Small factories that glue phone-sized housings lose much of each cycle while an operator changes the jig and the machine waits. They need a three-axis desktop glue dispensing robot with two work tables, so that one can be reloaded while the other is served. Beads often lie against an inner wall, so a bent tip must keep facing that wall all round. Glue must not drip after a bead ends.

Dealers sell the robot, set it up and repair it on the customer's bench with hand tools and a small stock of spares. It runs indoors for two shifts a day, and glue will be spilt on it. If power or air fails, the head must not drop and the glue must stop. One failed contact must not keep the drives live after an emergency stop.

It takes standard 310 ml aluminium cartridges (47 mm across, 215 mm long, M15x1.5 spout) and Luer tips. The maker has saws, lathes, mills, routers and an assembly hall. It buys sheet work, castings, mouldings, extrusions, finishing and circuit boards from local suppliers.

| Need | Target or limit |
|---|---|
| Yearly volume | 400 |
| Travel | 500 mm across, 300 mm fore and aft over each table, 100 mm vertical, 360° at the tip |
| Speed | 800 mm/s horizontal, 350 mm/s vertical, 720°/s at the tip |
| Payload | 10 kg a table; 3 kg on the head, glue included |
| Jigs | two a table, each at least 90 x 180 mm, all within reach |
| Repeatability | 0.1 mm |
| Bench space, all travels included | 900 wide, 800 deep, 1,000 mm high |
| Mass | 50 kg, for a two-person lift |
| Supply | 220 V, 350 W; air at 0.5 to 0.7 MPa |
| Parts and assembly | 2,200 dollars |

---

**Two tables under one head**

The operator's hands are at one table while the other is being glued, so the two must move independently. I could leave the jigs still and run a bridge over them. That bridge would carry beam, carriage and loaded head, over 15 kg, would need a drive on each side to stay square, and would sweep over the operator's hands. Instead I fix the bridge and let each table run fore and aft under it. One axis crosses both tables, and the head hangs from it on a vertical axis.

Each tray is 240 x 230 mm. Strips divide it into two nests, 99 mm wide and at least 201 mm long with the front stops in their outer holes. The trays stand 138 mm either side of centre, so the outer nest edges lie at 244 mm. The nozzle works from 245 mm left to 255 mm right, which leaves 1 mm on the left. Its tip works from 0.5 to 100.5 mm above the tray.

**One drive, used four times**

A ball screw of 10 mm lead would turn at 4,800 rpm for 800 mm/s, too fast for a stepper, and servos on four axes don't suit 2,200 dollars. A 20-tooth, 3 mm belt pulley moves 60 mm a turn, so the motor runs at 800 rpm. I take frame 57 steppers holding 1.2 N m. That is 1.2 x 2π / 0.06, or about 125 N, at the belt, and I count on 60% when running, 75 N.

- A table with saddle and tray weighs about 2.3 kg. With 10 kg on it, 75 / 12.3 gives 6.1 m/s², and full speed comes in about 52 mm.
- Across, the carriage (about 3.3 kg), the head (about 3.9 kg) and 3 kg of payload make 10.2 kg, so 7.4 m/s².
- The vertical axis has 16 teeth, 48 mm a turn, and 94 N running. Head and payload weigh 6.9 x 9.81 = 68 N. A tension spring helps with about 34 N at the bottom but only 3 N at the top, where 29 N is left to accelerate 6.9 kg. A belt doesn't hold itself, so this motor has a 1 N m brake, worth 131 N.

Each belt strand is set to the drive's peak, 125 N (160 N on the vertical axis). Two strands pull 250 N or more on the shaft, which is too much for the motor's own bearing, so a milled steady holds a second bearing beyond the pulley. At the other end a screw pulls the idler's fork and two more lock it. A dealer learns one drive and stocks few spares.

The horizontal axes run on pairs of 12 mm rails, the vertical one on a single 15 mm rail. If the whole 100 N hung at the tip, 121 mm ahead of the cross rails, the 42 mm rail spacing would turn it into 288 N on two blocks, 144 N each against a rating of about 2.8 kN. Each saddle is a shallow U that reaches round a fixed cover, so spilt glue runs off instead of onto the rails.

**Frame**

A welded steel base would need its rail seats machined after welding, and it would be heavy to lift. At 400 robots a year, extrusion dies pay for themselves: 6063 profiles give walls, slots and screw ports as they come, and only rail seats, pilots and openings are routed. Sides, nose, beds, deck, uprights, beam, vertical body and covers are all sawn profiles. Cross members are stock tube.

The beam is 90 mm high and 95 mm deep, with I about 2.1 million mm⁴ in its walls and ribs. Over 700 mm, 100 N at the middle bends it 100 x 700³ / (48 x 70,000 x 2.1 million) = 0.005 mm; the twist from a load hanging in front is still to be worked out. Seven M4 screws an end clamp through sleeves, because the uprights are hollow.

The 40 x 30 mm cross tubes are softer. With both tables full and at the rear, the rear tube sags about 0.26 mm at its middle and 0.20 mm under each table. I have heights taught with the jig loaded, but 0.09 mm of that comes from the other table. A deeper tube would press on the cables that pass beneath it, so both tubes must change to steel of the same size, which cuts the sag to a third.

Saddles, end plates and head parts are milled from 6061 bar; casting tools for so many small shapes would not pay at this volume. Floor, rear panel and nozzle box are cut and folded steel. Trays are routed phenolic laminate, which is easily tapped for new stops.

**A tip that turns, and glue that stops**

Turning the whole valve would twist its hoses. I turn only a hollow spindle beneath it, on two 688 bearings, driven one to one by a frame 42 stepper. Its 0.25 N m would overcome 0.25 / 0.003 = 83 N of drag at the 6 mm seal. That seal is a wearing part; a drain leads any leak away from the bearings.

The valve needle opens downward. When it shuts, its 4 mm head rises 2.5 mm into the seat and draws back π/4 x 4² x 2.5 = 31 mm³ from the tip. Air on the 18 mm piston gives 127 N at 0.5 MPa, against a spring of about 63 N when open. With no air, about 46 N keeps it shut. Wetted valve pieces are turned or milled from 303 stainless.

The cartridge sits in a black aluminium barrel. At 0.7 MPa its wall, about 1.3 mm thick under the outer thread, sees 0.7 x 24.4 / 1.3 = 13 MPa, against a yield of about 240.

**Wires, air and the stop**

Motors, rails, belts, controller, pendant, supply, air valves and regulators are bought. A controller with four built-in drives costs less room and wiring than separate ones; the tip's motor has its own small driver. Drives take 11.7 A and logic 0.6 A at 24 V, 295 W.

The gantry's cables climb inside the left upright and enter the beam; those for the carriage and head go on through a drag chain. One cable plugs into a box on the head. The leads that go from the controller's rear edge to the frame and gantry have 200 mm loops so that the floor can swing out for repair. Two relays in series feed the drives, each dropped by its own contact of the stop button. A dump valve vents the barrel.

**Putting it together**

Table drives and beam are built on the bench. Nose, sides and cross tubes are joined; drives and deck are screwed on from below; uprights and beam follow and are squared. Then come the vertical unit, chain and head, the floor and rear panel, and last the tables, trays and pendant. To change a cartridge, the user unscrews the barrel tube from its cup and the outlet cone from the spout.

**Check against the brief**

- Travel: met, 500, 300, 100 mm and 360°, with 3 mm to the buffers at each end.
- Speed: to be tested, as it rests on the 60% torque figure.
- Payload: forces suffice on that same figure; to be tested at speed.
- Jigs: met, 99 x 201 mm, all in reach.
- Repeatability: to be tested. One microstep at 6,400 a turn is 0.009 mm, but joints and tube sag add to it, so the steel tubes come first.
- Bench space: met, 772 mm wide, about 700 deep with the pendant's cable and a table at the rear, about 880 high with the head up.
- Mass: estimated at 45 to 50 kg, and steel tubes add 2.5 kg, so it may pass the limit. If it does, a floor and rear panel of aluminium save about 3 kg; to be summed piece by piece before release, then weighed.
- Supply: air met, as the valve opens at 0.5 MPa, 127 N against 63 N. Mains to be tested: about 335 W if the bought supply is 88% efficient.
- Cartridge and tips: met, 47.5 mm bore, 0.5 mm end play, M15x1.5 cone and 6% Luer taper.
- Dripping, spilt glue and two-shift life: to be tested.
- Hand-tool repair: to be tried; glued-in bearings must be stocked with their steady or bracket.
- Power or air failure: the brake's 131 N holds the head's 65 N, and the spring shuts the valve. How far the head sinks before the brake grips is to be tested.
- Failed contact: the second relay covers it in the circuit; to be tested, and this is not a certified safety relay.
- Cost: not costed; parts, dies and assembly must be priced before release. Steppers, the repeated drive, profiles and the bought controller serve it.
- Volume: 400 a year suits the dies and jigs.

Other weak spots: there are no encoders, so a lost step shows only at the next homing, which the controller must do at every reload. No guard keeps hands off the moving tray, 36 mm from the other; one must be added. Uprights and beds have no dowels and depend on careful squaring. The pendant has no cradle and needs a hook.

design.py (build123d, millimetres) builds the pieces and their assembly, and ends with product, the parts list, where each made piece names the folder of its shop programs. Its other words: bodies: what moves as one, the first standing still; joins: how the copies of a body hold; joints: a tree, each at 0 in the pose drawn; stops: copies that meet at the end of a range; loops: pins that close a linkage; couples: gears, screws, belts and cables; springs: their two ends; cables: drawn only; order: each copy with the way it comes from, and how far; show: about six seconds of the product at work; beside: lies by the product; carries: the load of its use; yearly: how many are made in a year; spec: the ratings, loads, sizes and flows of such a product; drives: what moves each axis; tools: tool points with their payload. Part 1 of 4:

FILE: design.py
"""Benchtop glue dispensing robot with two tables: X 500, Y1 and Y2 300, Z 100, and a turning nozzle.

+x runs to the rear of the machine, +y to the operator's left. The pieces of a linear axis are drawn in that axis's own
frame: X along the travel from idler to motor, Y across, Z from the motor's face toward the saddle.
"""
import math
from itertools import product as combinations

from build123d import *


def both(size, middle=0):
    return (middle - size, middle + size)


def row(middle, pitch, count):
    return tuple(middle + pitch * (k - (count - 1) / 2) for k in range(count))


def grid(*axes):
    return list(combinations(*(a if isinstance(a, (tuple, list)) else (a,) for a in axes)))


def level(points, z):
    return [(p[0], p[1], z) for p in points]


def at_end(x, points):
    return [(x, p[0], p[1]) for p in points]


PX, NX, PY, NY, PZ, NZ = (1, 0, 0), (-1, 0, 0), (0, 1, 0), (0, -1, 0), (0, 0, 1), (0, 0, -1)
CUT = Mode.SUBTRACT

# ---- Metric screws. Set screws, pillars, the barrel's cap and all screws on moving bodies get medium thread locker.
PITCH = {3: 0.5, 4: 0.7, 5: 0.8, 6: 1, 8: 1.25}
CORE = {3: 2.5, 4: 3.3, 5: 4.2, 6: 5, 8: 6.8}
CLEAR = {3: 3.4, 4: 4.5, 5: 5.5, 6: 6.6}
CLINCH_HOLE = 4.2
COUNTERBORE = {3: 6.2, 4: 7.8, 5: 9.5}
CAP_HEAD = {3: 5.5, 4: 7, 5: 8.5, 6: 10}
CAP_KEY = {3: 2.5, 4: 3, 5: 4, 6: 5}
LOW_KEY = {3: 2, 4: 2.5, 5: 3}
LEAD_IN, GLUE_GAP, SPACER_PLAY = 0.5, 0.02, 0.1

# ---- Base
FOOT_H, BASE_H, BASE_L, BASE_HALF = 15, 120, 474, 350
DECK_Z = FOOT_H + BASE_H
SKIN = 3
SIDE_W = 32
INNER_HALF = BASE_HALF - SIDE_W
SIDE_SLOTS = (24, 104)
SIDE_LINE = 63
SLOT_MOUTH, SLOT_LIP, SLOT_W, SLOT_DEPTH = 6.6, 2, 12, 9
SIDE_PORTS = grid(20, (32, 96))
FLOOR_LEDGE, CROSS_LEDGE, LEDGE_T, LEDGE_W, LEDGE_HOLE = 4, 92, 8, 24, 45
CROSS_X, CROSS_W, CROSS_H = both(130, BASE_L / 2), 40, 30
CROSS_TOP = FOOT_H + CROSS_LEDGE
CROSS_BOLTS, KEY_HOLE = both(10), 11
SHEET_T = 1.5
FLOOR_Z = FOOT_H + FLOOR_LEDGE
FLOOR_SCREWS_X, FEET_X, FOOT_D = row(BASE_L / 2, 217, 3), both(182, BASE_L / 2), 30
LEDGE_Y = both(BASE_HALF - LEDGE_HOLE)
REAR_FLANGE = 18
FLOOR_FLANGE, FLOOR_FLANGE_HALF = 12, INNER_HALF - LEDGE_W - 2
ANGLE_W, ANGLE_H, ANGLE_T, ANGLE_L, ANGLE_Z = 30, 50, 4, 76, 68
ANGLE_HOLE, ANGLE_NOSE_HOLE, ANGLE_SIDE_Z, ANGLE_NOSE_Z = 18, 42, both(12, ANGLE_Z), both(30, ANGLE_Z)
RISER_Z, RISER_D = 77, 25  # cable way from the base into the left upright

# ---- Nose, as (x, z)
SLOPE_TOP, SLOPE_FOOT = (-15, DECK_Z), (-60, 97)
CHIN_X, CHIN_Z = -48, (71, 63)
NOSE_OUTLINE = [(0, FOOT_H), (0, DECK_Z), SLOPE_TOP, SLOPE_FOOT, (SLOPE_FOOT[0], CHIN_Z[0]), (CHIN_X, CHIN_Z[1]), (CHIN_X, FOOT_H)]
NOSE_PORTS = [(-14, 129, 280), (-5.5, 109, 180), (-54, 87, 0), (-5.5, 49, 180), (-42.5, 20.5, 45)]
NOSE_OPENING, NOSE_FLANGE = (54, 91), 6
CAP_T = 2
BUTTONS_Y, STOP_Y = (243, -135, -189, -297), -243
BUTTON_HOLE, STOP_HOLE = 19.5, 22.5
NUT_WINDOWS = [(y, 32) for y in BUTTONS_Y] + [(STOP_Y, 38)]  # in the rear flange, for a socket wrench on each panel nut
NUT_WINDOW_Z, NUT_WINDOW_R, NUT_WINDOW_DEPTH = (42, 116), 5.5, 10.5
ROCKER_AT, ROCKER_HOLE, CUT_OUT_R = (-262, 39), (22, 28), 2.6
SOCKET_AT, SOCKET_HOLE, SOCKET_SCREWS = (281, 34), (19.6, 11.4), both(12.5)  # D-sub, shell size E

PENDANT_Y, PENDANT_LEAN, PENDANT_L, PENDANT_BACK, PENDANT_T, PLUG_L = 339, 14, 190, 9, 25, 40

# ---- What all four linear axes share
WALL, BELT_Z, SADDLE_Z, SADDLE_T, SADDLE_L, SADDLE_SUNK = 6, 20.5, 39, 7, 92, 4
BELT_W, BELT_T, BELT_PITCH, PITCH_LINE = 15, 1.2, 3, 0.38  # HTD 3M
XY_TEETH, Z_TEETH = 20, 16
MOTOR_W, MOTOR_L, MOTOR_HOLES, MOTOR_PILOT, MOTOR_SHAFT, MOTOR_FLANGE = 57, 56, 47.14, 38.1, 8, 5  # NEMA 23
BRAKE_D, BRAKE_L, BRAKE_HOLE = 42, 34, 44
STEADY_W, STEADY_ARM, STEADY_FOOT, STEADY_SCREWS, STEADY_SUNK = 22, (30.7, 37), (13.5, 28.5), grid(23, both(5.5)), 6.5
BEARING_SEAT, BEARING_SHOULDER = 16 + GLUE_GAP, 14.5  # for a 688 bearing in retaining compound
GUIDES = {12: dict(rail_h=8, height=13, under=3, width=27, length=34.7, pitch=25, holes=(15, 20), seat=3.5),  # MGN12C
          15: dict(rail_h=10, height=16, under=4, width=32, length=42.1, pitch=40, holes=(20, 25), seat=5.5)}  # MGN15C
RAIL_STOCK, DATUM_W, DATUM_H = 0.5, 2.5, 2  # the first rail of a pair is pushed against a milled shoulder
FORK_W, FORK_BACK, FORK_THROAT, FORK_TONGUE, FORK_CHEEK, FORK_TOP = 16, -21, -13, 35, 4.5, 35
FORK_LOCKS, FORK_SLOT, PIN_HOLE, TENSION_SEAT = (19, 28), (24, 18.5), 5.02, -31.5
IDLER_TEETH, IDLER_L, IDLER_HUB, BEARING_W, PIN_D, CLIP_T = 20, 18, 6.9, 5, 5, 0.7
ANCHOR_L, ANCHOR_T, ANCHOR_PAD, ANCHOR_FOOT, ANCHOR_SCREWS = 36, 8, 3, 7, both(11)
ANCHOR_TEETH, TOOTH_GAP = 11, (1.9, 1.2)  # square gaps for the belt's round teeth
CLAMP_T, CLAMP_SPACER, CLAMP_SCREWS = 2, 4, [(-12, 10.7), (12, 10.7), (0, 30.5)]
BUFFERS, BUFFER_STUD = {"Buffer": (12, 20), "Z buffer": (10, 10)}, 6  # a pair stops a loaded table from 0.8 m/s in 5 mm
BLOCK_L, BLOCK_W, BLOCK_FOOT, BLOCK_SCREWS = 23.5, 11, 12, (11.5, 19.5)
BLOCK_WALL, BLOCK_HEAD_W, BLOCK_HEAD_Z = 7, 21, (12.5, 21)
SENSOR_SCREWS, SENSOR_EAR, SENSOR_WAY_D = both(9.5), 3, 5.5
FLAG_L, FLAG_H, FLAG_T, FLAG_SCREWS = 22, 11, 1, (8, 15)
FLAG_Z = BUFFER_Z = SADDLE_Z + SADDLE_T / 2


def pulley_radius(teeth):
    return round(teeth * BELT_PITCH / 2 / math.pi - PITCH_LINE, 2)


class Drive:
    """The layout of one belt axis along its travel: where the saddle stands and where its travel ends, and the places of its parts."""

    def __init__(self, **sizes):
        self.__dict__.update(sizes)
        self.guide = GUIDES[self.size]
        self.seat = SADDLE_Z - self.guide["height"]
        self.middle = sum(self.ends) / 2
        self.datum = self.rails[0] - self.size / 2
        self.radius = pulley_radius(self.teeth)
        self.fork = self.belt + self.radius - pulley_radius(IDLER_TEETH)  # the clamped strand runs parallel to the rails
        holes = row(0, self.guide["pitch"], self.rail_holes)[:(self.rail_holes + 1) // 2:self.every]
        self.rail_screws = grid(sorted({x for hole in holes for x in both(hole, self.middle)}), self.rails)
        self.block_screws = [p for x, y in grid(self.blocks, self.rails) for p in grid(both(self.guide["holes"][0] / 2, x), both(self.guide["holes"][1] / 2, y))]
        self.motor_screws = grid(both(MOTOR_HOLES / 2, self.motor), both(MOTOR_HOLES / 2, self.belt))
        self.steady_screws = [(self.motor + x, self.belt + y) for x, y in STEADY_SCREWS]
        self.lock_screws = grid([self.idler + x for x in FORK_LOCKS], self.fork)
        self.anchor_screws = grid([self.anchor + x for x in ANCHOR_SCREWS], self.belt + self.radius - ANCHOR_PAD - ANCHOR_T / 2)
        reach = SADDLE_L / 2 + BUFFERS[self.buffer][1]
        self.buffer_seats = (self.ends[0] - reach - self.pillars[0], self.ends[1] + reach + self.pillars[1])
        self.sensor_screws = grid([self.sensor + x for x in SENSOR_SCREWS], self.rails[-1])
        self.flag_screws = grid(self.home * SADDLE_L / 2, [self.rails[-1] + self.home * y for y in FLAG_SCREWS], FLAG_Z)


# Home is 3 mm short of the buffers. There the rails run on 8.6 mm past the blocks, on Z 4.4. The drives lie under covers
Y_DRIVE = Drive(stands=102, ends=(94, 400), size=12, rails=both(27), rail_l=405, rail_holes=16, every=2, blocks=both(23.5),
                teeth=XY_TEETH, belt=0, idler=36, motor=437, socket=-90, anchor=2, sensor=29, sensor_way=40, home=-1,
                buffer="Buffer", buffers=both(40.5), pillars=(20, 0))
X_DRIVE = Drive(stands=-237, ends=(-260, 246), size=12, rails=both(21), rail_l=605, rail_holes=24, every=2, blocks=both(23.5),
                teeth=XY_TEETH, belt=0, idler=-325, motor=310, socket=0, anchor=0, sensor=-325, sensor_way=31.5, home=-1,
                buffer="Buffer", buffers=both(6.5, -21), pillars=(0, 0))
Z_DRIVE = Drive(stands=68, ends=(56, 162), size=15, rails=(-24,), rail_l=200, rail_holes=5, every=1, blocks=both(21.5),
                teeth=Z_TEETH, belt=11, idler=24.5, motor=221, socket=90, anchor=26, sensor=227, sensor_way=-37.5, home=1,
                buffer="Z buffer", buffers=(5,), pillars=(0, 40))

# ---- Y units, deck, tables and trays
TABLE_Y = 138
BED_HALF, BED_H, END_T = 64, 38, 8
BED_RIB = 14
BED_PORTS = grid(both(48), 34)
Y_COVER_HALF, Y_COVER_LIP, Y_COVER_TOP, COVER_T = 65, 47, 54, 2.5
Y_COVER_SCREWS = both(30)
Y_LEG, LEG_TOP = (70, 85), 61
TABLE_L, TABLE_W, TABLE_T = 136, 230, 8
TABLE_SCREWS = grid(both(32), both(sum(Y_LEG) / 2))
PLANK_GAP, PLANK_LEG, PLANK_HOLE = 0.3, 30, 39
OUTER_PLANK_W, MIDDLE_PLANK_W = INNER_HALF - TABLE_Y - BED_HALF, 2 * (TABLE_Y - BED_HALF)
OUTER_PLANK_Y = INNER_HALF - OUTER_PLANK_W / 2
PLANK_SCREWS_Y = [*both(MIDDLE_PLANK_W / 2 - PLANK_HOLE), *(y for m in both(OUTER_PLANK_Y) for y in both(OUTER_PLANK_W / 2 - PLANK_HOLE, m))]
BED_SCREWS_Y = [m + y for m in both(TABLE_Y) for y in Y_DRIVE.rails]
TRAY_L, TRAY_W, TRAY_T, STRIP_W = 230, 240, 10, 14
STRIP_L, STRIP_Y = TRAY_L - 2 * STRIP_W, (TRAY_W - STRIP_W) / 2
END_STRIP_X = (TRAY_L - STRIP_W) / 2
STRIP_SCREWS, REAR_STRIP_SCREWS, STRIP_SUNK = row(0, 65, 3), row(0, 76, 3), 4.5
STOP_L, STOP_W, STOPS_Y, STOP_SCREWS, STOP_SUNK, STOP_PLAY, STOP_SHIFT = 88, 13, both(54), both(33), 4, 3, 29
TRAY_SCREWS = grid(both(57), both(87))
TAB_W, TAB_H, TAB_Y, TAB_SCREWS = 45, 40, 87, both(17)

# ---- Gantry
POST_X, POST_D, POST_T, POST_TOP = 405, 100, 34, 460
POST_H = POST_TOP - FOOT_H
POST_SLOTS, POST_WEB, POST_PORT, POST_SEAT, PLUG_HOLE = both(31), 22, 28, 12, 12
BEAM_H, BEAM_FRONT, BEAM_BACK, BEAM_WALL = 90, 38, -57, 4
BEAM_X, BEAM_Z = 398, POST_TOP - BEAM_H / 2
BEAM_PORTS = [(32, 39.5, 270), (32, -39.5, 90), (4.5, 39.5, 0), (4.5, -39.5, 0), (-16, 39.5, 270), (-48, 39.5, 270), (-48, -39.5, 90)]  # (depth, height, opening)
BEAM_RIB = (15, 27.5)
BEAM_WAY, BEAM_WAY_D = (412, 415), 24  # cable way from the left upright into the beam
BEAM_EXIT, BEAM_EXIT_D = -316, 22
WINDOW_X, WINDOW, WINDOW_R, LID, LID_SCREWS = 288, (110, 61), 6.5, (120, 80), grid(both(53), both(34))
SLEEVE_D, SLEEVE_HOLE = 7, 7.2  # the beam's screws clamp through sleeves in the hollow uprights
X_COVER_HALF, X_COVER_L, X_COVER_BACK, X_COVER_FRONT, X_COVER_T = 37.5, 762, 43, 51, 2
X_COVER_SCREWS = grid(both(375), both(14))
SPACER_L, SPACER_W, SPACER_T = 67, 12, X_COVER_FRONT - X_COVER_T - X_COVER_BACK
X_LEG, X_NECK, X_GROOVE = (40.5, 50.5), 42.2, X_COVER_HALF - 2.5

# ---- Z unit
HEAD_Y = -X_DRIVE.stands
Z_X, Z_FOOT, Z_L, Z_HALF, Z_DEPTH, Z_LIP, Z_END_T = BEAM_X - LEG_TOP, 331, 258, 50, 38, -4, 7
Z_PORTS = [(y, z, 180 * (y > 0)) for y, z in grid(both(45.5), (14.5, 33.5))]
Z_MOUNT_Y = both(37)
Z_MOUNT = grid(both(sum(X_LEG) / 2, BEAM_Z - Z_FOOT), Z_MOUNT_Y)
Z_COVER_HALF, Z_COVER_LIP, Z_COVER_TOP, Z_COVER_SCREWS = 42, 47, 54, both(16)
Z_LEG, Z_LEG_L, Z_LEG_TOP, Z_LEG_SCREWS = (43, 53), 54, 57, both(15)
HOOD_L, HOOD_BACK = 75, -61
HOOD_PORTS = [(y, z, 180 * (y > 0)) for y, z in grid(both(45), (-52, -12))]
HOOD_WAY, HOOD_WAY_D = (11, -30), 16
CLIP_AT, CLIP_REACH, CLIP_W, CLIP_TAB, HEAD_CABLE_D = (42, -22), 9, 9, 2, 6
SPRING_Y, SPRING_Z, SPRING_TOP, SPRING_FOOT, SPRING_POST = 34, 22.5, 252, -40, 4
BALANCE_SPRING = dict(wire=1.6, outer=18, fitted_length=SPRING_TOP - Z_DRIVE.stands - SPRING_FOOT - SPRING_POST)

# ---- Drag chain 15 x 30, R55
LINK_PITCH, LINK_H, LINK_W, LINK_IN = 25, 18, 40, 30
CHAIN_X, CHAIN_Y, LOWER_LINKS, BEND_LINKS, LINKS = 419, 253, 13, 7, 30
LINK_BEND = 180 / BEND_LINKS
CHAIN_END_L, CHAIN_END_T, CHAIN_END_HOLE, CHAIN_END_SCREWS = 32, 2.5, 23, both(11.5)
SHELF_T, SHELF_Y, SHELF_LEG_W, SHELF_DROP, SHELF_SCREWS = 2, (199, 233), 25, 20, (204, 216)

# ---- Head
PLATE_T, HEAD_SUNK = 8, 4.5
SLIDE_X, SLIDE_Z = Z_X - Z_LEG_TOP - PLATE_T, (247, 426)
HEAD_X, HEAD_Z, HEAD_HALF = SLIDE_X - PLATE_T, (402, 580), 56
SLIDE_SCREWS = grid(both(sum(Z_LEG) / 2), [Z_FOOT + Z_DRIVE.stands + z for z in Z_LEG_SCREWS])
SLIDE_SPARE, SLIDE_SLOT, SLIDE_SLOT_L = grid(both(sum(Z_LEG) / 2), 350), (-46, 261), 14
HEAD_SCREWS = grid((-36, 20, 36), 409)
HEAD_SPARE, HEAD_DOWELS, HEAD_TAPPED = grid(both(48), row(477, 32, 3)), grid(both(52), 497), grid(0, (519, 530, 563, 574))
# The fine threads of barrel and seat tube engage 4 to 8 turns; 0.7 MPa shears them with under 5 MPa.
BARREL_X, BARREL_D, BARREL_BORE, BARREL_Z = 226, 52, 47.5, 535
BARREL_L = 222
BARREL_SEAT, BARREL_THREAD, BARREL_PITCH, BARREL_CAP_THREAD = 20, 11, 1.5, 49  # the cup's thread is greased, and lies above the clamp
BARREL_CAP_T, CUP_D, CUP_COLLAR_D, CUP_H, CUP_FLOOR = 2, 56, 59, 34, 3
CARTRIDGE_D, CARTRIDGE_BORE, CARTRIDGE_L, CARTRIDGE_FILL, SPOUT_D, SPOUT_L = 47, 46, 215, 188, 15, 13  # 310 ml aluminium cartridge with M15x1.5 spout
SPANNER_HOLES, SPANNER_PIN, SPANNER_DEPTH = grid(both(17.5), 0, BARREL_CAP_T), 4.2, 4  # in the cap's top
CLAMP_Z, CLAMP_H, CLAMP_D, CLAMP_EAR, CLAMP_EAR_W, CLAMP_FEET = 539, 14, 66, 52, 18, both(24)
CLAMP_LUG, CLAMP_LUG_W, CLAMP_BOLT, CLAMP_SLIT, THUMB_D, THUMB_HEAD, THUMB_L = 45, 23, 39.5, 3.4, 9, 17, 25
CUP_HOLE, RELIEF, CAP_SEAL_Z, CAP_END_Z, GASKET_SEAT = 17, 2.5, -9.4, -12.5, 15
CONE_L, CONE_HEX, CONE_NUT, CONE_BORE = 40, 22, 12, 6.5
PORT_D, PORT_L = 10, 6  # M10x1 glue ports

# The needle opens downward. As it shuts, its head runs 2.5 mm up into the seat and draws 30 mm3 of glue back from the tip.
VALVE_X, VALVE_Y, VALVE_Z, VALVE_W = 245, 225, 346, 26
FLUID_H, GLAND_H, CYLINDER_H, VALVE_CAP_H = 34, 8, 40, 6.5
CYLINDER_Z = FLUID_H + GLAND_H
INLET_Z, VALVE_MOUNT_Z, VALVE_MOUNT, TIES = 14.5, 23.5, both(8), grid(both(9), both(9))
PISTON_D, BORE_DEPTH, PISTON_Z, PISTON_H, HUB_D, HUB_THREAD, NEEDLE_D, STROKE = 18, 36, 63, 8, 12, 9, 4, 4
BORE_FLOOR = CYLINDER_Z + CYLINDER_H - BORE_DEPTH
HUB_Z = BORE_FLOOR + STROKE
AIR_PORTS_Z = {"shut": 7.5, "open": 32}
TUBE_D, TUBE_L, TUBE_HEX, TUBE_HEX_L = 19, 49, 16, 21
SEAT_Z, SEAT_SPACER_BORE, THROAT_D, WAIST_D, WAIST_L, OVERLAP = -26, 6.2, 6.5, 2, 4, 2.5
LIP_D, LIP_H, GLAND_DEPTH, GLAND_BORE, VENT_D, VENT_Z = 8, 2, 15, 4.5, 2.5, 3  # PTFE lip seals 4 x 8 x 2
ROD_SEAL_D, ROD_SEAL_H = 6.5, 1.9  # O-ring 4 x 1.5
SEAL_LEAD_ANGLE, SEAL_LEAD_R, NEEDLE_TIP_L, NEEDLE_TIP_R, SHOULDER_LEAD_L = 20, 1, 1.2, 0.3, 0.7  # the needle's lead-ins for the rod seal, to ISO 3601-2
SWIVEL_D, SWIVEL_SEAL_D, SWIVEL_SEAL_H, SWIVEL_Z = 6, 10, 2.5, -34.5  # PTFE rotary seal 6 x 10 x 2.5
SWIVEL_RUN_ON = 1.5  # the spindle keeps its full size so far past the seal's lip
BUSH_THREAD, BUSH_TAP, BUSH_CORE, BUSH_FLANGE_D, BUSH_FLANGE_H, BUSH_FLATS, DRAIN_Z = 14, 7, 10.5, 18, 3, 16, -40.3  # M14x1
CAP_SPIGOT, MOUTH_D, MOUTH_DEPTH, PILOT_D, PILOT_H, GUIDE_D, FACE_SEAL = 5, 19, 11.5, 10, 2, NEEDLE_D + 0.1, 0.8
CAP_BOSS, CAP_BOSS_D, CAP_THREAD, STEM_THREAD, STEM_SEAL_Z, STEM_L = 4, 9, 8, (11, 23.5), 4.5, 38  # the overlap is set from 2.5 to 4
TUBE_SPIGOT, TUBE_THREAD, CHAMBER_D, CHAMBER_Z, CHAMBER_DEPTH, KNOB_D, STEM_BORE = 7, 12, 7, 9.6, 17, 8, 4.2  # M12x1
VALVE_SPRING = dict(wire=1.5, outer=16, fitted_length=PISTON_Z - BORE_FLOOR)
HOLDER_T, HOLDER_Z, HOLDER_SCREWS = 12, (359, 385), (364, 380)
R_Z, R_T, R_Y, R_SPAN, R_SCREWS = 268, 16, (207, 307), 55, (-20, 10, 45)
R_SEAT = 15  # two 688 bearings and their spacer
R_SLIDE, R_SLOT, R_SUNK = 3, R_SPAN - 0.5, 7.5  # the motor slides to fit and tension the belt
R_MOTOR_W, R_MOTOR_L, R_MOTOR_HOLES, R_MOTOR_PILOT = 42, 40, 31, 22  # NEMA 17
R_BELT_Z, R_PULLEY_R, SPINDLE_D, SPINDLE_FOOT, COLLAR_H = 262.5, 6.11, 8, 237, 7.5  # 2GT
SPINDLE_BORE, SPINDLE_NOSE, NOSE_SEAL_D, COLLAR_D, SHIM_T, ADAPTER_BORE, LUER_BORE = 2.5, 3, 5.5, 10, 1, 3, 2.4
SPINDLE_TOP = VALVE_Z + SWIVEL_Z + SWIVEL_RUN_ON + LEAD_IN - R_Z - R_T
VANE_SEAT, SPINDLE_FLATS, FLATS_Z = 9, 7, 1.5  # the flats key the home vane and take a spanner
BOX_X, BOX_Y, BOX_STEP_Y, BOX_Z, BOX_STEP_Z, BOX_DEPTH, BOX_T = 206, (196, 312), 247, (245, 357), 322, 65, 1.5
BOX_VENTS, BOX_SCREWS = grid(row(280, 16, 3), row(317, 14, 4)), grid((259, 301), 274)
ADAPTER_Z, ADAPTER_L, ADAPTER_D, LOCK_THREAD, LOCK_L, LUER_L = 250, 24, 15, 10, 8, 9
LUER_Z = ADAPTER_Z - ADAPTER_L - LOCK_L - LUER_L
TIP_Z, TIP_OFFSET, TIP_HUB, TIP_FLANGE_D, TIP_FLANGE = 195.5, 2.5, 6, 7.8, (5.5, 7)
TIP_NUT_D, TIP_NUT_Z, TIP_NUT_TAP, TIP_NUT_BORE = 13, (-7.5, 10), 7.5, 6.3
SOLENOID_AT, SOLENOID_SCREWS = (34, 452), (10, 34)
REGULATOR_Z, REGULATOR_SCREWS = 497, (461, 528)
TEE_AT = (143, 280, 562)
JUNCTION_AT, JUNCTION, JUNCTION_SCREWS = (45, 541), (24, 20, 38), (23, 33)
JUNCTION_INLET, JUNCTION_OUTLETS = (-32, 0, 11), grid(row(-12, 8, 3), 16, 6)

# ---- Electrics on the floor and the rear panel
CONTROLLER_AT, CONTROLLER_SCREWS = (235, 150), grid(both(45), both(107.5))
SUPPLY_AT, SUPPLY_SCREWS = (250, -170), grid(both(25), both(75))
DRIVER_AT, DRIVER_SCREWS = (425, 130), grid(0, both(39.5))
BOARD_AT, BOARD, BOARD_T, BOARD_SCREWS, STANDOFF_H = (415, -15), (90, 130), 1.6, grid(both(40), row(0, 60, 3)), 8  # just inside the rear panel
BOARD_PLUGS = {"supply": (20, -56), "drives": (-20, -56), "nozzle drive": (-36, -15), "logic": (-36, 40), "stop": (-15, 56), "reset": (20, 56)}
EARTH_AT, REAR_EARTH_AT, NOSE_EARTH_AT = (385, -265), (-280, 60), (-255, 35)
WASHER_T, LUG_T = 0.5, 1.6
MAINS_AT, MAINS_HOLE, MAINS_SCREWS = (-235, 70), (28, 32), both(18)  # IEC 60320 C14
FILTER_AT, FILTER_SCREWS, DUMP_AT, DUMP_SCREWS, DUMP_W = (110, 92), both(22), (190, 92), both(7), 26
GROMMETS, GROMMET_HOLE = {"air": (255, 62), "dump valve": (225, 45)}, 12
VENTS = grid(row(-40, 12, 18), 75)


# ---- Features

def facing(point, way):
    return Location(Plane(point, z_dir=way))


def block(xs, ys, zs, mode=Mode.ADD):
    with Locations((sum(xs) / 2, sum(ys) / 2, sum(zs) / 2)):
        Box(abs(xs[1] - xs[0]), abs(ys[1] - ys[0]), abs(zs[1] - zs[0]), mode=mode)


def patch(xs, ys, radius=0, mode=Mode.ADD):
    with Locations((sum(xs) / 2, sum(ys) / 2)):
        if radius:
            RectangleRounded(abs(xs[1] - xs[0]), abs(ys[1] - ys[0]), radius, mode=mode)
        else:
            Rectangle(abs(xs[1] - xs[0]), abs(ys[1] - ys[0]), mode=mode)


def outline(points, mode=Mode.ADD):
    turn = sum(a[0] * b[1] - a[1] * b[0] for a, b in zip(points, points[1:] + points[:1]))
    Polygon(*(points if turn > 0 else points[::-1]), align=None, mode=mode)


def corners(sketch, points):
    return [v for v in sketch.vertices() if any(math.dist((v.X, v.Y), p) < 0.01 for p in points)]


def boss(points, way, d, height):
    with Locations(*[facing(p, way) for p in points]):
        Cylinder(d / 2, height, align=(Align.CENTER, Align.CENTER, Align.MIN))


def drill(points, way, d, depth):
    """Holes into a face that looks along way."""
    with Locations(*[facing(p, way) for p in points]):
        Cylinder(d / 2, depth, align=(Align.CENTER, Align.CENTER, Align.MAX), mode=CUT)


def tap(points, way, m, depth, blind=True):
    drill(points, way, m, depth)
    if blind:
        drill(points, way, CORE[m], depth + 2 * PITCH[m])


def counterbore(points, way, m, depth, sunk):
    drill(points, way, CLEAR[m], depth)
    drill(points, way, COUNTERBORE[m], sunk)


def countersink(points, way, m, depth):
    """For an ISO 10642 head."""
    drill(points, way, CLEAR[m], depth)
    with Locations(*[facing(p, way) for p in points]):
        Cone(m / 2, 1.12 * m, 0.62 * m, align=(Align.CENTER, Align.CENTER, Align.MAX), mode=CUT)


def lead_in(point, way, d):
    with Locations(facing(point, way)):
        Cone(d / 2, d / 2 + LEAD_IN, LEAD_IN, align=(Align.CENTER, Align.CENTER, Align.MAX), mode=CUT)


def hexagon(across, z0, z1, mode=Mode.ADD):
    with BuildSketch(Plane.XY.offset(z0)) as flats:
        RegularPolygon(across / 2, 6, major_radius=False)
    extrude(flats.sketch, amount=z1 - z0, mode=mode)


def turn(points, mode=Mode.ADD):
    """Revolves (radius, z) points about Z."""
    with BuildSketch(Plane.XZ) as half:
        outline(points)
    revolve(half.sketch, Axis.Z, mode=mode)


def draw_out(section, x0, x1):
    extrude(Plane.YZ.offset(x0) * section, amount=x1 - x0, dir=PX)


def t_slots(points, inward):
    """Slot 6 for M6 nuts, opening at each point."""
    with Locations(*[Location(p, inward) for p in points]):
        patch((0, SLOT_LIP), both(SLOT_MOUTH / 2), mode=CUT)
        patch((SLOT_LIP, SLOT_DEPTH), both(SLOT_W / 2), 0.5, CUT)


def screw_ports(ports, m):
    """Ports at the tap's core size; one with a direction is slit open that way."""
    with Locations(*[p[:2] for p in ports]):
        Circle(m / 2 + 2)
        Circle(CORE[m] / 2, mode=CUT)
    for x, y, opening in [p for p in ports if len(p) > 2]:
        with Locations(Location((x, y), opening)):
            patch((0, m / 2 + 2.2), both(CORE[m] * 0.28), mode=CUT)


def fold(start, end, out, up, leg, t):
    """A flange bent 90 degrees toward up, inside radius t, from the edge start-end of the sheet's outer face; leg is its outside length."""
    with BuildSketch(Plane(start, x_dir=out, z_dir=Vector(out).cross(Vector(up)))) as flange:
        with Locations((0, 2 * t)):
            Circle(2 * t)
            Circle(t, mode=CUT)
        patch((0, 2 * t), (0, 2 * t), mode=Mode.INTERSECT)
        patch((t, 2 * t), (2 * t, leg))
    run = Vector(end) - Vector(start)
    extrude(flange.sketch, amount=run.length, dir=run.normalized())


# ---- Extruded sections

def side_section():
    with BuildSketch() as section:
        patch((0, SIDE_W), (0, BASE_H), 1.5)
        patch((SKIN, SIDE_W - SKIN), (SKIN + 1, BASE_H - SLOT_DEPTH - SKIN), 1, CUT)
        for z in SIDE_SLOTS:
            patch((1, SLOT_DEPTH + SKIN), both(SLOT_W / 2 + SKIN, z), 1)
        for _, z in SIDE_PORTS:
            patch((1, SIDE_W - 1), both(SKIN / 2, z))
        for z in ANGLE_SIDE_Z:
            patch((SIDE_W - 7, SIDE_W - 1), both(5, z - FOOT_H), 1)
        for z in (FLOOR_LEDGE, CROSS_LEDGE):
            patch((SIDE_W - 2, SIDE_W + LEDGE_W), (z, z + LEDGE_T), 1)
        t_slots(grid(0, SIDE_SLOTS), 0)
        t_slots([(SIDE_W / 2 + 1, BASE_H)], 270)
        screw_ports([(y, z, 270) for y, z in SIDE_PORTS], 4)
        outline([(0, SIDE_LINE - 0.5), (0.5, SIDE_LINE), (0, SIDE_LINE + 0.5)], CUT)
    return section.sketch


def nose_outline():
    with BuildSketch() as section:
        outline(NOSE_OUTLINE)
        fillet(corners(section, NOSE_OUTLINE[2:5]), 6)
        fillet(corners(section, NOSE_OUTLINE[5:]), 4)
    return section.sketch


def nose_section():
    with BuildSketch() as room:
        outline(NOSE_OUTLINE)
        offset(amount=-SKIN, kind=Kind.INTERSECTION)
        patch((SLOPE_FOOT[0], -NOSE_FLANGE), (FOOT_H, DECK_Z), mode=Mode.INTERSECT)
        fillet(room.vertices(), 2)
    skin = nose_outline()
    with BuildSketch() as section:
        add(skin)
        add(room.sketch, mode=CUT)
        patch((-NOSE_FLANGE - 1, 1), NOSE_OPENING, mode=CUT)
        screw_ports(NOSE_PORTS, 5)
    return section.sketch


def plank_section(width):
    half, high = width / 2 - PLANK_GAP, DECK_Z - CROSS_TOP
    with BuildSketch() as section:
        patch(both(half), (high - 8, high), 0.5)
        patch(both(half - SKIN), (0, high - SKIN), 1, CUT)
        for side in both(1):
            leg = width / 2 - PLANK_LEG
            patch((side * leg, side * (leg - SKIN)), (0, high - 1))
            patch((side * leg, side * (leg - 15)), (0, 6))
    return section.sketch


def datum_shoulder(drive, stock):
    patch((drive.datum - DATUM_W, drive.datum + stock), (1, drive.seat + DATUM_H))


def bed_section(stock=0):
    with BuildSketch() as section:
        patch(both(BED_HALF), (0, BED_H), 1)
        patch(both(BED_HALF - SKIN), (WALL, BED_H - SKIN), 1, CUT)
        patch(both(BED_PORTS[1][0] - 3), (BED_H - 5, BED_H), mode=CUT)
        for y in Y_DRIVE.rails:
            patch(both(BED_RIB / 2, y), (1, Y_DRIVE.seat + stock))
        datum_shoulder(Y_DRIVE, stock)
        screw_ports([(y, z, 270) for y, z in BED_PORTS], 4)
    return section.sketch


def cover_section(half, lip, top, t):
    with BuildSketch() as section:
        outline([(-half, lip), (half, lip), (half, top - 3), (half - 3, top), (3 - half, top), (-half, top - 3)])
        inner, roof = half - 2, top - t
        outline([(-inner, lip), (inner, lip), (inner, roof - 1.5), (inner - 1.5, roof), (1.5 - inner, roof), (-inner, roof - 1.5)], CUT)
    return section.sketch


def y_cover_section():
    return cover_section(Y_COVER_HALF, Y_COVER_LIP, Y_COVER_TOP, COVER_T)


def x_cover_section():
    return cover_section(X_COVER_HALF, X_COVER_BACK, X_COVER_FRONT, X_COVER_T)


def z_cover_section():
    return cover_section(Z_COVER_HALF, Z_COVER_LIP, Z_COVER_TOP, COVER_T)


def upright_section():
    with BuildSketch() as section:
        patch(both(POST_D / 2), (0, POST_T), 2)
        patch(both(POST_WEB - SKIN / 2), (SKIN, POST_T - SKIN), 1, CUT)
        for s in both(1):
            patch((s * (POST_WEB + SKIN / 2), s * (POST_D / 2 - SKIN)), (POST_SEAT, POST_T - SKIN), 1, CUT)
            patch((s * (POST_SLOTS[1] + SLOT_W / 2 + SKIN), s * (POST_D / 2 - SKIN)), (SKIN, SLOT_DEPTH), 1, CUT)
        t_slots(grid(POST_SLOTS, 0), 90)
        screw_ports(grid(POST_SLOTS, POST_PORT, 270), 4)
        for line in both(POST_WEB):
            outline([(line - 0.5, POST_T), (line, POST_T - 0.5), (line + 0.5, POST_T)], CUT)
    return section.sketch


def beam_section(stock=0):
    inner = BEAM_H / 2 - BEAM_WALL
    with BuildSketch() as section:
        patch(both(BEAM_H / 2), (BEAM_BACK, BEAM_FRONT), 1)
        patch(both(inner), (BEAM_BACK + BEAM_WALL, 0), 1, CUT)
        patch(both(inner), (WALL, BEAM_FRONT + 2), 1, CUT)
        for s in both(1):
            patch((s * BEAM_RIB[0], s * BEAM_RIB[1]), (1, X_DRIVE.seat + stock))
        datum_shoulder(X_DRIVE, stock)
        for z, y, _ in BEAM_PORTS:
            patch((y, math.copysign(inner + 1, y)), both(4, z))
        screw_ports([(y, z, 90 - opening) for z, y, opening in BEAM_PORTS], 4)
    return section.sketch


def z_body_section(stock=0):
    with BuildSketch() as section:
        patch(both(Z_HALF), (Z_LIP, Z_DEPTH), 1)
        patch(both(Z_HALF - SKIN), (Z_LIP - 2, 0), 0.5, CUT)
        patch(both(Z_HALF - SKIN), (WALL, Z_DEPTH + 2), 1, CUT)
        patch(both(7.5, Z_DRIVE.rails[0]), (1, Z_DRIVE.seat + stock))
        screw_ports(Z_PORTS, 3)
        for s in both(1):
            outline([(s * Z_HALF, 23), (s * (Z_HALF - 1), 24), (s * Z_HALF, 25)], CUT)
    return section.sketch


def hood_section():
    with BuildSketch() as section:
        patch(both(Z_HALF), (HOOD_BACK, Z_LIP), 1)
        patch(both(Z_HALF - SKIN), (HOOD_BACK + SKIN, 0), 0.5, CUT)
        screw_ports(HOOD_PORTS, 3)
    return section.sketch


# ---- Base pieces

def side_profile(cable_way):
    with BuildPart() as piece:
        draw_out(side_section(), 0, BASE_L)
        for x, way in ((0, NX), (BASE_L, PX)):
            tap(at_end(x, SIDE_PORTS), way, 4, 12, blind=False)
        tap(grid(FLOOR_SCREWS_X, LEDGE_HOLE, FLOOR_LEDGE), NZ, 4, LEDGE_T, blind=False)
        tap(grid(FEET_X, LEDGE_HOLE, FLOOR_LEDGE), NZ, 8, LEDGE_T, blind=False)
        tap(grid([x + d for x in CROSS_X for d in CROSS_BOLTS], LEDGE_HOLE, CROSS_LEDGE + LEDGE_T), PZ, 6, LEDGE_T, blind=False)
        drill(grid([x + d for x in CROSS_X for d in CROSS_BOLTS], LEDGE_HOLE, FLOOR_LEDGE), NZ, KEY_HOLE, LEDGE_T)
        front = BASE_L - ANGLE_HOLE if cable_way else ANGLE_HOLE
        tap(grid(front, SIDE_W, [z - FOOT_H for z in ANGLE_SIDE_Z]), PY, 5, 7, blind=False)
        if cable_way:
            drill([(BASE_L - POST_X, SIDE_W, RISER_Z - FOOT_H)], PY, RISER_D, SIDE_W)
    return piece.part


def make_left_side():
    return side_profile(True)


def make_right_side():
    return side_profile(False)


SLOPE = Vector(SLOPE_TOP[0] - SLOPE_FOOT[0], 0, SLOPE_TOP[1] - SLOPE_FOOT[1]).normalized()
SLOPE_OUT = Vector(-SLOPE.Z, 0, SLOPE.X)
SLOPE_MIDDLE = ((SLOPE_TOP[0] + SLOPE_FOOT[0]) / 2, (SLOPE_TOP[1] + SLOPE_FOOT[1]) / 2)


def make_nose():
    """Lies along X, which points to the operator's right."""
    out = (0, SLOPE_OUT.X, SLOPE_OUT.Z)
    with BuildPart() as piece:
        draw_out(nose_section(), -BASE_HALF, BASE_HALF)
        for x, way in ((-BASE_HALF, NX), (BASE_HALF, PX)):
            tap(at_end(x, NOSE_PORTS), way, 5, 12, blind=False)
        tap(grid(both(INNER_HALF - ANGLE_NOSE_HOLE), 0, ANGLE_NOSE_Z), PY, 5, NOSE_FLANGE, blind=False)
        tap([(-NOSE_EARTH_AT[0], 0, NOSE_EARTH_AT[1])], PY, 4, NOSE_FLANGE, blind=False)
        drill([(-y, *SLOPE_MIDDLE) for y in BUTTONS_Y], out, BUTTON_HOLE, SKIN + 1)
        drill([(-STOP_Y, *SLOPE_MIDDLE)], out, STOP_HOLE, SKIN + 1)
        with BuildSketch(Plane.XZ.offset(-CHIN_X)):
            for (y, z), (w, h) in ((ROCKER_AT, ROCKER_HOLE), (SOCKET_AT, SOCKET_HOLE)):
                patch(both(w / 2, -y), both(h / 2, z), CUT_OUT_R)
        extrude(amount=-SKIN, mode=CUT)
        with BuildSketch(Plane.XZ):
            for y, w in NUT_WINDOWS:
                patch(both(w / 2, -y), NUT_WINDOW_Z, NUT_WINDOW_R)
        extrude(amount=NUT_WINDOW_DEPTH, mode=CUT)
        drill(grid([d - SOCKET_AT[0] for d in SOCKET_SCREWS], CHIN_X, SOCKET_AT[1]), NY, 3.2, SKIN)
    return piece.part


def make_nose_cap():
    with BuildPart() as piece:
        extrude(nose_outline(), amount=CAP_T, dir=PZ)
        drill(level(NOSE_PORTS, CAP_T), PZ, CLEAR[5], CAP_T)
    return piece.part


def make_corner_bracket():
    with BuildPart() as piece:
        block(both(ANGLE_L / 2), (0, ANGLE_W), (0, ANGLE_T))
        block(both(ANGLE_L / 2), (0, ANGLE_T), (0, ANGLE_H))
        drill(grid([z - ANGLE_Z for z in ANGLE_SIDE_Z], ANGLE_HOLE, ANGLE_T), PZ, CLEAR[5], ANGLE_T)
        drill(grid([z - ANGLE_Z for z in ANGLE_NOSE_Z], ANGLE_T, ANGLE_NOSE_HOLE), PY, CLEAR[5], ANGLE_T)
    return piece.part


def make_cross_member():
    with BuildPart() as piece:
        block(both(INNER_HALF - 0.5), both(CROSS_W / 2), both(CROSS_H / 2))
        block(both(INNER_HALF), both(CROSS_W / 2 - SKIN), both(CROSS_H / 2 - SKIN), CUT)
        for m, points in ((6, grid(LEDGE_Y, CROSS_BOLTS)), (5, grid(PLANK_SCREWS_Y + BED_SCREWS_Y, 0))):
            drill(level(points, CROSS_H / 2), PZ, CLEAR[m], SKIN)
            drill(level(points, -CROSS_H / 2), NZ, KEY_HOLE, SKIN)
    return piece.part


def plank(width):
    with BuildPart() as piece:
        draw_out(plank_section(width), PLANK_GAP, BASE_L - PLANK_GAP)
        tap(grid(CROSS_X, both(width / 2 - PLANK_HOLE), 0), NZ, 5, 6, blind=False)
    return piece.part


def make_outer_plank():
    return plank(OUTER_PLANK_W)


def make_middle_plank():
    return plank(MIDDLE_PLANK_W)


def around(centre, offsets):
    return [(centre[0] + x, centre[1] + y) for x, y in offsets]


CLINCH_NUTS = around(CONTROLLER_AT, CONTROLLER_SCREWS) + around(DRIVER_AT, DRIVER_SCREWS)


def make_floor():
    ends = both(BASE_L / 2 - 1 - 2 * SHEET_T, BASE_L / 2)
    with BuildPart() as piece:
        with BuildSketch():
            patch(ends, both(INNER_HALF - 1), 3)
            for d, points in ((CLEAR[4], grid(FLOOR_SCREWS_X, LEDGE_Y) + around(SUPPLY_AT, SUPPLY_SCREWS)),
                              (CLINCH_HOLE, CLINCH_NUTS + around(BOARD_AT, BOARD_SCREWS)), (4, [EARTH_AT])):
                with Locations(*points):
                    Circle(d / 2, mode=CUT)
            with Locations(*grid(FEET_X, both(INNER_HALF))):
                SlotCenterToCenter(2 * (INNER_HALF - LEDGE_Y[1]), FOOT_D + 2, rotation=90, mode=CUT)  # it comes off past the feet
            with Locations(*grid(110, row(-190, 12, 12))):
                SlotOverall(70, 5, mode=CUT)  # air inlet
        extrude(amount=SHEET_T)
        for x, out in zip(ends, (NX, PX)):
            fold((x, -FLOOR_FLANGE_HALF, 0), (x, FLOOR_FLANGE_HALF, 0), out, PZ, FLOOR_FLANGE, SHEET_T)
    return piece.part


REAR_SCREWS = [(s * (BASE_HALF - y), FOOT_H + z) for s in both(1) for y, z in SIDE_PORTS]
AIR_SCREWS = around(FILTER_AT, grid(FILTER_SCREWS, 0)) + around(DUMP_AT, grid(DUMP_SCREWS, 0))


def make_rear_panel():
    """X is the product's y, Y its z; the flanges point to the rear."""
    low, high = FOOT_H + 2 * SHEET_T, DECK_Z - 2 * SHEET_T
    with BuildPart() as piece:
        with BuildSketch():
            patch(both(BASE_HALF), (low, high))
            patch(both(MAINS_HOLE[0] / 2, MAINS_AT[0]), both(MAINS_HOLE[1] / 2, MAINS_AT[1]), 2, CUT)
            for d, points in ((CLEAR[4], REAR_SCREWS + AIR_SCREWS), (CLEAR[3], around(MAINS_AT, grid(MAINS_SCREWS, 0))),
                              (GROMMET_HOLE, GROMMETS.values()), (4, [REAR_EARTH_AT])):
                with Locations(*points):
                    Circle(d / 2, mode=CUT)
            with Locations(*VENTS):
                SlotOverall(60, 5, rotation=90, mode=CUT)
        extrude(amount=SHEET_T)
        for y, out in ((low, NY), (high, PY)):
            fold((-BASE_HALF, y, 0), (BASE_HALF, y, 0), out, PZ, REAR_FLANGE, SHEET_T)
    return piece.part


# ---- Pieces of the linear axes

def drive_seats(drive):
    """What an axis profile needs for its motor, steady, fork, rails and sensor."""
    drill([(drive.motor, drive.belt, 0)], NZ, MOTOR_PILOT + 0.1, 2)
    lead_in((drive.motor, drive.belt, 0), NZ, MOTOR_PILOT + 0.1)
    drill([(drive.motor, drive.belt, 0)], NZ, 27, WALL)
    in_ribs = len(drive.rails) > 1
    tap(level(drive.motor_screws, 0), NZ, 4, 9 if in_ribs else WALL, blind=in_ribs)
    tap(level(drive.lock_screws + drive.steady_screws, WALL), PZ, 4, WALL, blind=False)
    tap(level(drive.rail_screws + drive.sensor_screws, drive.seat), PZ, 3, 8)
    drill([(drive.sensor, drive.sensor_way, WALL)], PZ, SENSOR_WAY_D, WALL)


def saddle_holes(drive):
    counterbore(level(drive.block_screws, SADDLE_Z + SADDLE_T), PZ, 3, SADDLE_T, SADDLE_SUNK)
    countersink(level(drive.anchor_screws, SADDLE_Z + SADDLE_T), PZ, 4, SADDLE_T)
    tap(drive.flag_screws, (drive.home, 0, 0), 3, 6)


def make_y_bed():
    with BuildPart() as piece:
        draw_out(bed_section(), END_T, BASE_L - END_T)
        drive_seats(Y_DRIVE)
        tap(grid(CROSS_X, Y_DRIVE.rails, 0), NZ, 5, 12)
        for x, way in ((END_T, NX), (BASE_L - END_T, PX)):
            tap(at_end(x, BED_PORTS), way, 4, 10, blind=False)
    return piece.part


def make_y_end_plate():
    """Its outer face is X = 0."""
    top = Y_COVER_TOP - COVER_T
    with BuildPart() as piece:
        with BuildSketch(Plane.YZ):
            edge = [(BED_HALF, 0), (BED_HALF, top - 6.5), (BED_HALF - 5, top)]
            outline(edge + [(-y, z) for y, z in edge[::-1]])
        extrude(amount=END_T)
        drill(at_end(0, BED_PORTS), NX, CLEAR[4], END_T)
        counterbore([(0, 0, BELT_Z)], NX, 4, END_T, Y_DRIVE.idler + TENSION_SEAT)
        tap(grid(END_T / 2, Y_COVER_SCREWS, top), PZ, 3, 7)
        tap(grid(0, Y_DRIVE.buffers, BUFFER_Z), NX, 4, END_T, blind=False)
    return piece.part


Y_COVER_HOLES = grid((END_T / 2, BASE_L - END_T / 2), Y_COVER_SCREWS, Y_COVER_TOP)


def make_y_cover():
    with BuildPart() as piece:
        draw_out(y_cover_section(), 0, BASE_L)
        countersink(Y_COVER_HOLES, PZ, 3, COVER_T)
    return piece.part


def make_y_saddle():
    with BuildPart() as piece:
        block(both(SADDLE_L / 2), both(Y_LEG[1]), (SADDLE_Z, LEG_TOP))
        block(both(SADDLE_L), both(Y_LEG[0]), (SADDLE_Z + SADDLE_T, LEG_TOP), CUT)
        saddle_holes(Y_DRIVE)
        tap(level(TABLE_SCREWS, LEG_TOP), PZ, 5, 10)
    return piece.part


def make_x_saddle():
    with BuildPart() as piece:
        block(both(SADDLE_L / 2), both(X_LEG[1]), (SADDLE_Z, LEG_TOP))
        block(both(SADDLE_L), both(X_LEG[0]), (SADDLE_Z + SADDLE_T, LEG_TOP), CUT)
        for s in both(1):
            block(both(SADDLE_L), (s * X_GROOVE, s * X_LEG[0]), (X_NECK, LEG_TOP), CUT)
        saddle_holes(X_DRIVE)
        tap(grid(Z_MOUNT_Y, both(sum(X_LEG) / 2), LEG_TOP), PZ, 5, 12)
    return piece.part

def make_z_saddle():
    with BuildPart() as piece:
        with BuildSketch(Plane.XY.offset(SADDLE_Z)) as plate:
            patch(both(SADDLE_L / 2), both(Z_LEG[0] - 1))
            patch(both(Z_LEG_L / 2), both(Z_LEG[1]))
            fillet(corners(plate, grid(both(Z_LEG_L / 2), both(Z_LEG[0] - 1))), 5.5)
        extrude(amount=Z_LEG_TOP - SADDLE_Z)
        block(both(SADDLE_L), both(Z_LEG[0]), (SADDLE_Z + SADDLE_T, Z_LEG_TOP), CUT)
        saddle_holes(Z_DRIVE)
        tap(grid(Z_LEG_SCREWS, both(sum(Z_LEG) / 2), Z_LEG_TOP), PZ, 4, 10)
        tap([(SPRING_FOOT, SPRING_Y, SADDLE_Z)], NZ, 4, SADDLE_T, blind=False)
    return piece.part


def make_belt_anchor():
    """Its toothed face is Y = 0."""
    with BuildPart() as piece:
        block(both(ANCHOR_L / 2), (-ANCHOR_PAD - ANCHOR_T, -ANCHOR_PAD), (ANCHOR_FOOT, SADDLE_Z))
        block(both(ANCHOR_L / 2), (-ANCHOR_PAD, 0), both(BELT_W / 2, BELT_Z))
        with Locations(*grid(row(0, BELT_PITCH, ANCHOR_TEETH), 0, BELT_Z)):
            Box(TOOTH_GAP[0], 2 * TOOTH_GAP[1], BELT_W, mode=CUT)
        tap([(x, -ANCHOR_PAD, z) for x, z in CLAMP_SCREWS], PY, 3, ANCHOR_T, blind=False)
        tap(grid(ANCHOR_SCREWS, -ANCHOR_PAD - ANCHOR_T / 2, SADDLE_Z), PZ, 4, 11)
    return piece.part


def make_belt_clamp():
    with BuildPart() as piece:
        with BuildSketch() as plate:
            patch(both(ANCHOR_L / 2), (ANCHOR_FOOT, BELT_Z + BELT_W / 2))
            patch(both(5), (BELT_Z, FORK_TOP))
            fillet(plate.vertices(), 1)
            with Locations(*CLAMP_SCREWS):
                Circle(CLEAR[3] / 2, mode=CUT)
        extrude(amount=CLAMP_T)
    return piece.part


def make_idler_fork():
    low, high = WALL + FORK_CHEEK, FORK_TOP - FORK_CHEEK
    with BuildPart() as piece:
        with BuildSketch(Plane.XZ) as side:
            outline([(FORK_BACK, WALL), (FORK_TONGUE, WALL), (FORK_TONGUE, low), (FORK_THROAT, low), (FORK_THROAT, high), (7, high), (7, FORK_TOP), (FORK_BACK, FORK_TOP)])
            fillet(corners(side, grid(FORK_THROAT, (low, high))), 3.5)
        extrude(amount=FORK_W / 2, both=True)
        with BuildSketch(Plane.XY.offset(WALL)):
            with Locations((FORK_SLOT[0], 0)):
                SlotOverall(FORK_SLOT[1], CLEAR[4])
        extrude(amount=FORK_CHEEK, mode=CUT)
        drill([(0, 0, FORK_TOP)], PZ, PIN_HOLE, FORK_TOP)
        tap([(FORK_BACK, 0, BELT_Z)], NX, 4, FORK_THROAT - FORK_BACK, blind=False)
    return piece.part


def make_shaft_steady():
    """Reaches over the pulley and carries the end of the motor's shaft, which is Z, against the belt's pull."""
    under, top = STEADY_ARM
    with BuildPart() as piece:
        block((-STEADY_W / 2, STEADY_FOOT[1]), both(STEADY_W / 2), STEADY_ARM)
        block(STEADY_FOOT, both(STEADY_W / 2), (WALL, top))
        drill([(0, 0, top)], PZ, BEARING_SEAT, BEARING_W)
        lead_in((0, 0, top), PZ, BEARING_SEAT)
        drill([(0, 0, top)], PZ, BEARING_SHOULDER, top - under)
        counterbore(level(STEADY_SCREWS, top), PZ, 4, top - WALL, STEADY_SUNK)
    return piece.part


def make_idler_pin():
    r, end, groove = PIN_D / 2, FORK_TOP - BELT_Z, IDLER_L / 2
    half = [(0, end), (r - 0.4, end), (r, end - 0.4), (r, groove + CLIP_T + 0.05), (2, groove + CLIP_T + 0.05), (2, groove), (r, groove)]  # DIN 6799 grooves
    with BuildPart() as piece:
        turn(half + [(x, -z) for x, z in half[::-1]])
    return piece.part


def make_home_flag():
    """The foot lies on Z = 0; the blade stands on X = 0."""
    top = SADDLE_T / 2 + 0.5
    with BuildPart() as piece:
        block((1.5 * FLAG_T, FLAG_SCREWS[1] + 4.5), (top - FLAG_H, top), (0, FLAG_T))
        fold((1.5 * FLAG_T, top - FLAG_H, 0), (1.5 * FLAG_T, top, 0), NX, PZ, FLAG_L, FLAG_T)
        drill(grid(FLAG_SCREWS, 0, FLAG_T), PZ, CLEAR[3], FLAG_T)
    return piece.part


def make_stop_block():
    """Stands on Z = 0, in line with a rail; the buffers' seat is X = 0."""
    with BuildPart() as piece:
        block((0, BLOCK_L), both(BLOCK_W / 2), (0, BLOCK_FOOT))
        block((0, BLOCK_WALL), both(BLOCK_W / 2), (0, BLOCK_HEAD_Z[0]))
        block((0, BLOCK_WALL), both(BLOCK_HEAD_W / 2), BLOCK_HEAD_Z)
        drill(grid(BLOCK_SCREWS, 0, BLOCK_FOOT), PZ, CLEAR[4], BLOCK_FOOT)
        tap(grid(0, [y - X_DRIVE.rails[0] for y in X_DRIVE.buffers], BUFFER_Z - X_DRIVE.seat), NX, 4, BLOCK_WALL, blind=False)
    return piece.part


# ---- Tables and trays

def make_table_plate():
    with BuildPart() as piece:
        with BuildSketch():
            RectangleRounded(TABLE_L, TABLE_W, 2)
        extrude(amount=TABLE_T)
        countersink(level(TABLE_SCREWS, TABLE_T), PZ, 5, TABLE_T)
        tap(level(TRAY_SCREWS, TABLE_T), PZ, 3, TABLE_T, blind=False)
    return piece.part


STOP_HOLES = [(-END_STRIP_X, y + d) for y in STOPS_Y for d in STOP_SCREWS]
TAB_HOLES = [(TAB_Y + d, TRAY_T / 2) for d in TAB_SCREWS]


def make_tray_plate():
    with BuildPart() as piece:
        with BuildSketch():
            RectangleRounded(TRAY_L, TRAY_W, 2)
        extrude(amount=TRAY_T)
        countersink(level(TRAY_SCREWS, TRAY_T), PZ, 3, TRAY_T)
        tap(grid(STRIP_SCREWS, row(0, STRIP_Y, 3), TRAY_T) + grid(END_STRIP_X, REAR_STRIP_SCREWS, TRAY_T) + level(STOP_HOLES, TRAY_T), PZ, 3, 7.3)
        tap(level(around((STOP_SHIFT, 0), STOP_HOLES), TRAY_T), PZ, 3, 7.3)  # the stops' place for shorter work
        tap(at_end(TRAY_L / 2, TAB_HOLES), PX, 3, 7)
    return piece.part


def strip(length, screws, sunk):
    with BuildPart() as piece:
        with BuildSketch():
            RectangleRounded(length, STRIP_W, 1.5)
        extrude(amount=TRAY_T)
        if sunk:
            drill(grid(screws, 0, TRAY_T), PZ, CLEAR[3], TRAY_T)
            with BuildSketch(Plane.XY.offset(TRAY_T)):
                with Locations(*grid(screws, -STRIP_W / 4)):
                    SlotCenterToCenter(STRIP_W / 2, COUNTERBORE[3], rotation=90)
            extrude(amount=-sunk, mode=CUT)
        else:
            countersink(grid(screws, 0, TRAY_T), PZ, 3, TRAY_T)
    return piece.part


def make_side_strip():
    return strip(STRIP_L, STRIP_SCREWS, STRIP_SUNK)


def make_middle_strip():
    return strip(STRIP_L, STRIP_SCREWS, 0)


def make_rear_strip():
    return strip(TRAY_W, REAR_STRIP_SCREWS, 0)


def make_front_stop():
    with BuildPart() as piece:
        with BuildSketch():
            RectangleRounded(STOP_L, STOP_W, 1.5)
            with Locations(*grid(STOP_SCREWS, 0)):
                SlotCenterToCenter(STOP_PLAY, CLEAR[3], rotation=90, mode=CUT)
        extrude(amount=TRAY_T)
        with BuildSketch(Plane.XY.offset(TRAY_T)):
            with Locations(*grid(STOP_SCREWS, 0)):
                SlotCenterToCenter(STOP_PLAY, COUNTERBORE[3], rotation=90)
        extrude(amount=-STOP_SUNK, mode=CUT)
    return piece.part


def make_wipe_tab():
    with BuildPart() as piece:
        with BuildSketch():
            patch(both(TAB_W / 2), (0, TAB_H), 1.5)
        extrude(amount=TRAY_T)
        drill(grid(TAB_SCREWS, TRAY_T / 2, TRAY_T), PZ, CLEAR[3], TRAY_T)
        drill([(-8, TAB_H - 9, TRAY_T)], PZ, CLEAR[4], TRAY_T)
    return piece.part


# ---- Gantry pieces

TENSION_HOLE = (BEAM_Z - FOOT_H, BEAM_X - BELT_Z - POST_X, POST_T)  # the X belt is tensioned from outside the left upright


def upright(side):
    """Stands along X with its outer face toward +Z; side is 1 on the left, -1 on the right."""
    with BuildPart() as piece:
        draw_out(upright_section(), 0, POST_H)
        bolts = grid(SIDE_SLOTS, POST_SLOTS, POST_T)
        drill(bolts, PZ, PLUG_HOLE, POST_T - POST_SEAT - 6)
        drill(bolts, PZ, CLEAR[6], POST_T - SLOT_DEPTH + 1)
        beam_screws = [(BEAM_Z + y - FOOT_H, side * (BEAM_X - z - POST_X)) for z, y, _ in BEAM_PORTS]
        drill(level(beam_screws, POST_T), PZ, CLEAR[4], SKIN)
        drill(level(beam_screws, 0), NZ, SLEEVE_HOLE, POST_T - SKIN)
        tap(grid(POST_H, POST_SLOTS, POST_PORT), PX, 4, 10, blind=False)
        cover = [(BEAM_Z + y - FOOT_H, -side * POST_D / 2, x - BASE_HALF) for x, y in X_COVER_SCREWS if x > 0]
        tap(cover, (0, -side, 0), 3, SKIN, blind=False)
        if side > 0:
            drill([TENSION_HOLE], PZ, CLEAR[4], POST_T)
            drill([(RISER_Z - FOOT_H, 0, 0)], NZ, RISER_D, SKIN)
            drill([(BEAM_WAY[1] - FOOT_H, BEAM_WAY[0] - POST_X, 0)], NZ, BEAM_WAY_D, SKIN)
    return piece.part


def make_left_upright():
    return upright(1)


def make_right_upright():
    return upright(-1)


def make_upright_sleeve():
    return make_ring(CLEAR[4], SLEEVE_D, POST_T - SKIN)


def flat_sheet(size, t, holes, d, radius=2):
    with BuildPart() as piece:
        with BuildSketch():
            RectangleRounded(*size, radius)
            with Locations(*holes):
                Circle(d / 2, mode=CUT)
        extrude(amount=t)
    return piece.part


def make_upright_cap():
    return flat_sheet((POST_D, POST_T), CAP_T, grid(POST_SLOTS, POST_PORT - POST_T / 2), CLEAR[4])


BLOCK_HOLES = [(seat + side * x, X_DRIVE.rails[0]) for seat, side in zip(X_DRIVE.buffer_seats, both(1)) for x in BLOCK_SCREWS]
CHAIN_FEET = grid(-CHAIN_Y - CHAIN_END_HOLE, BEAM_H / 2, [BEAM_X - CHAIN_X + d for d in CHAIN_END_SCREWS])


def make_beam():
    with BuildPart() as piece:
        draw_out(beam_section(), -BASE_HALF, BASE_HALF)
        with BuildSketch(Plane.XY.offset(BEAM_BACK)):
            patch(both(WINDOW[0] / 2, WINDOW_X), both(WINDOW[1] / 2), WINDOW_R)
        extrude(amount=BEAM_WALL, mode=CUT)
        drive_seats(X_DRIVE)
        tap(level(around((WINDOW_X, 0), LID_SCREWS), BEAM_BACK), NZ, 3, BEAM_WALL, blind=False)
        tap(level(BLOCK_HOLES, X_DRIVE.seat), PZ, 4, 10)
        tap(CHAIN_FEET, PY, 3, BEAM_WALL, blind=False)
        drill([(BEAM_EXIT, BEAM_H / 2, BEAM_X - CHAIN_X)], PY, BEAM_EXIT_D, 12)
        for x, way in ((-BASE_HALF, NX), (BASE_HALF, PX)):
            tap([(x, y, z) for z, y, _ in BEAM_PORTS], way, 4, 13, blind=False)
    return piece.part


def make_motor_lid():
    with BuildPart() as piece:
        add(flat_sheet(LID, CAP_T, LID_SCREWS, CLEAR[3]))
        with BuildSketch():
            with Locations(*grid(row(0, 10, 6), 0)):
                SlotOverall(44, 4, rotation=90)
        extrude(amount=CAP_T, mode=CUT)
    return piece.part
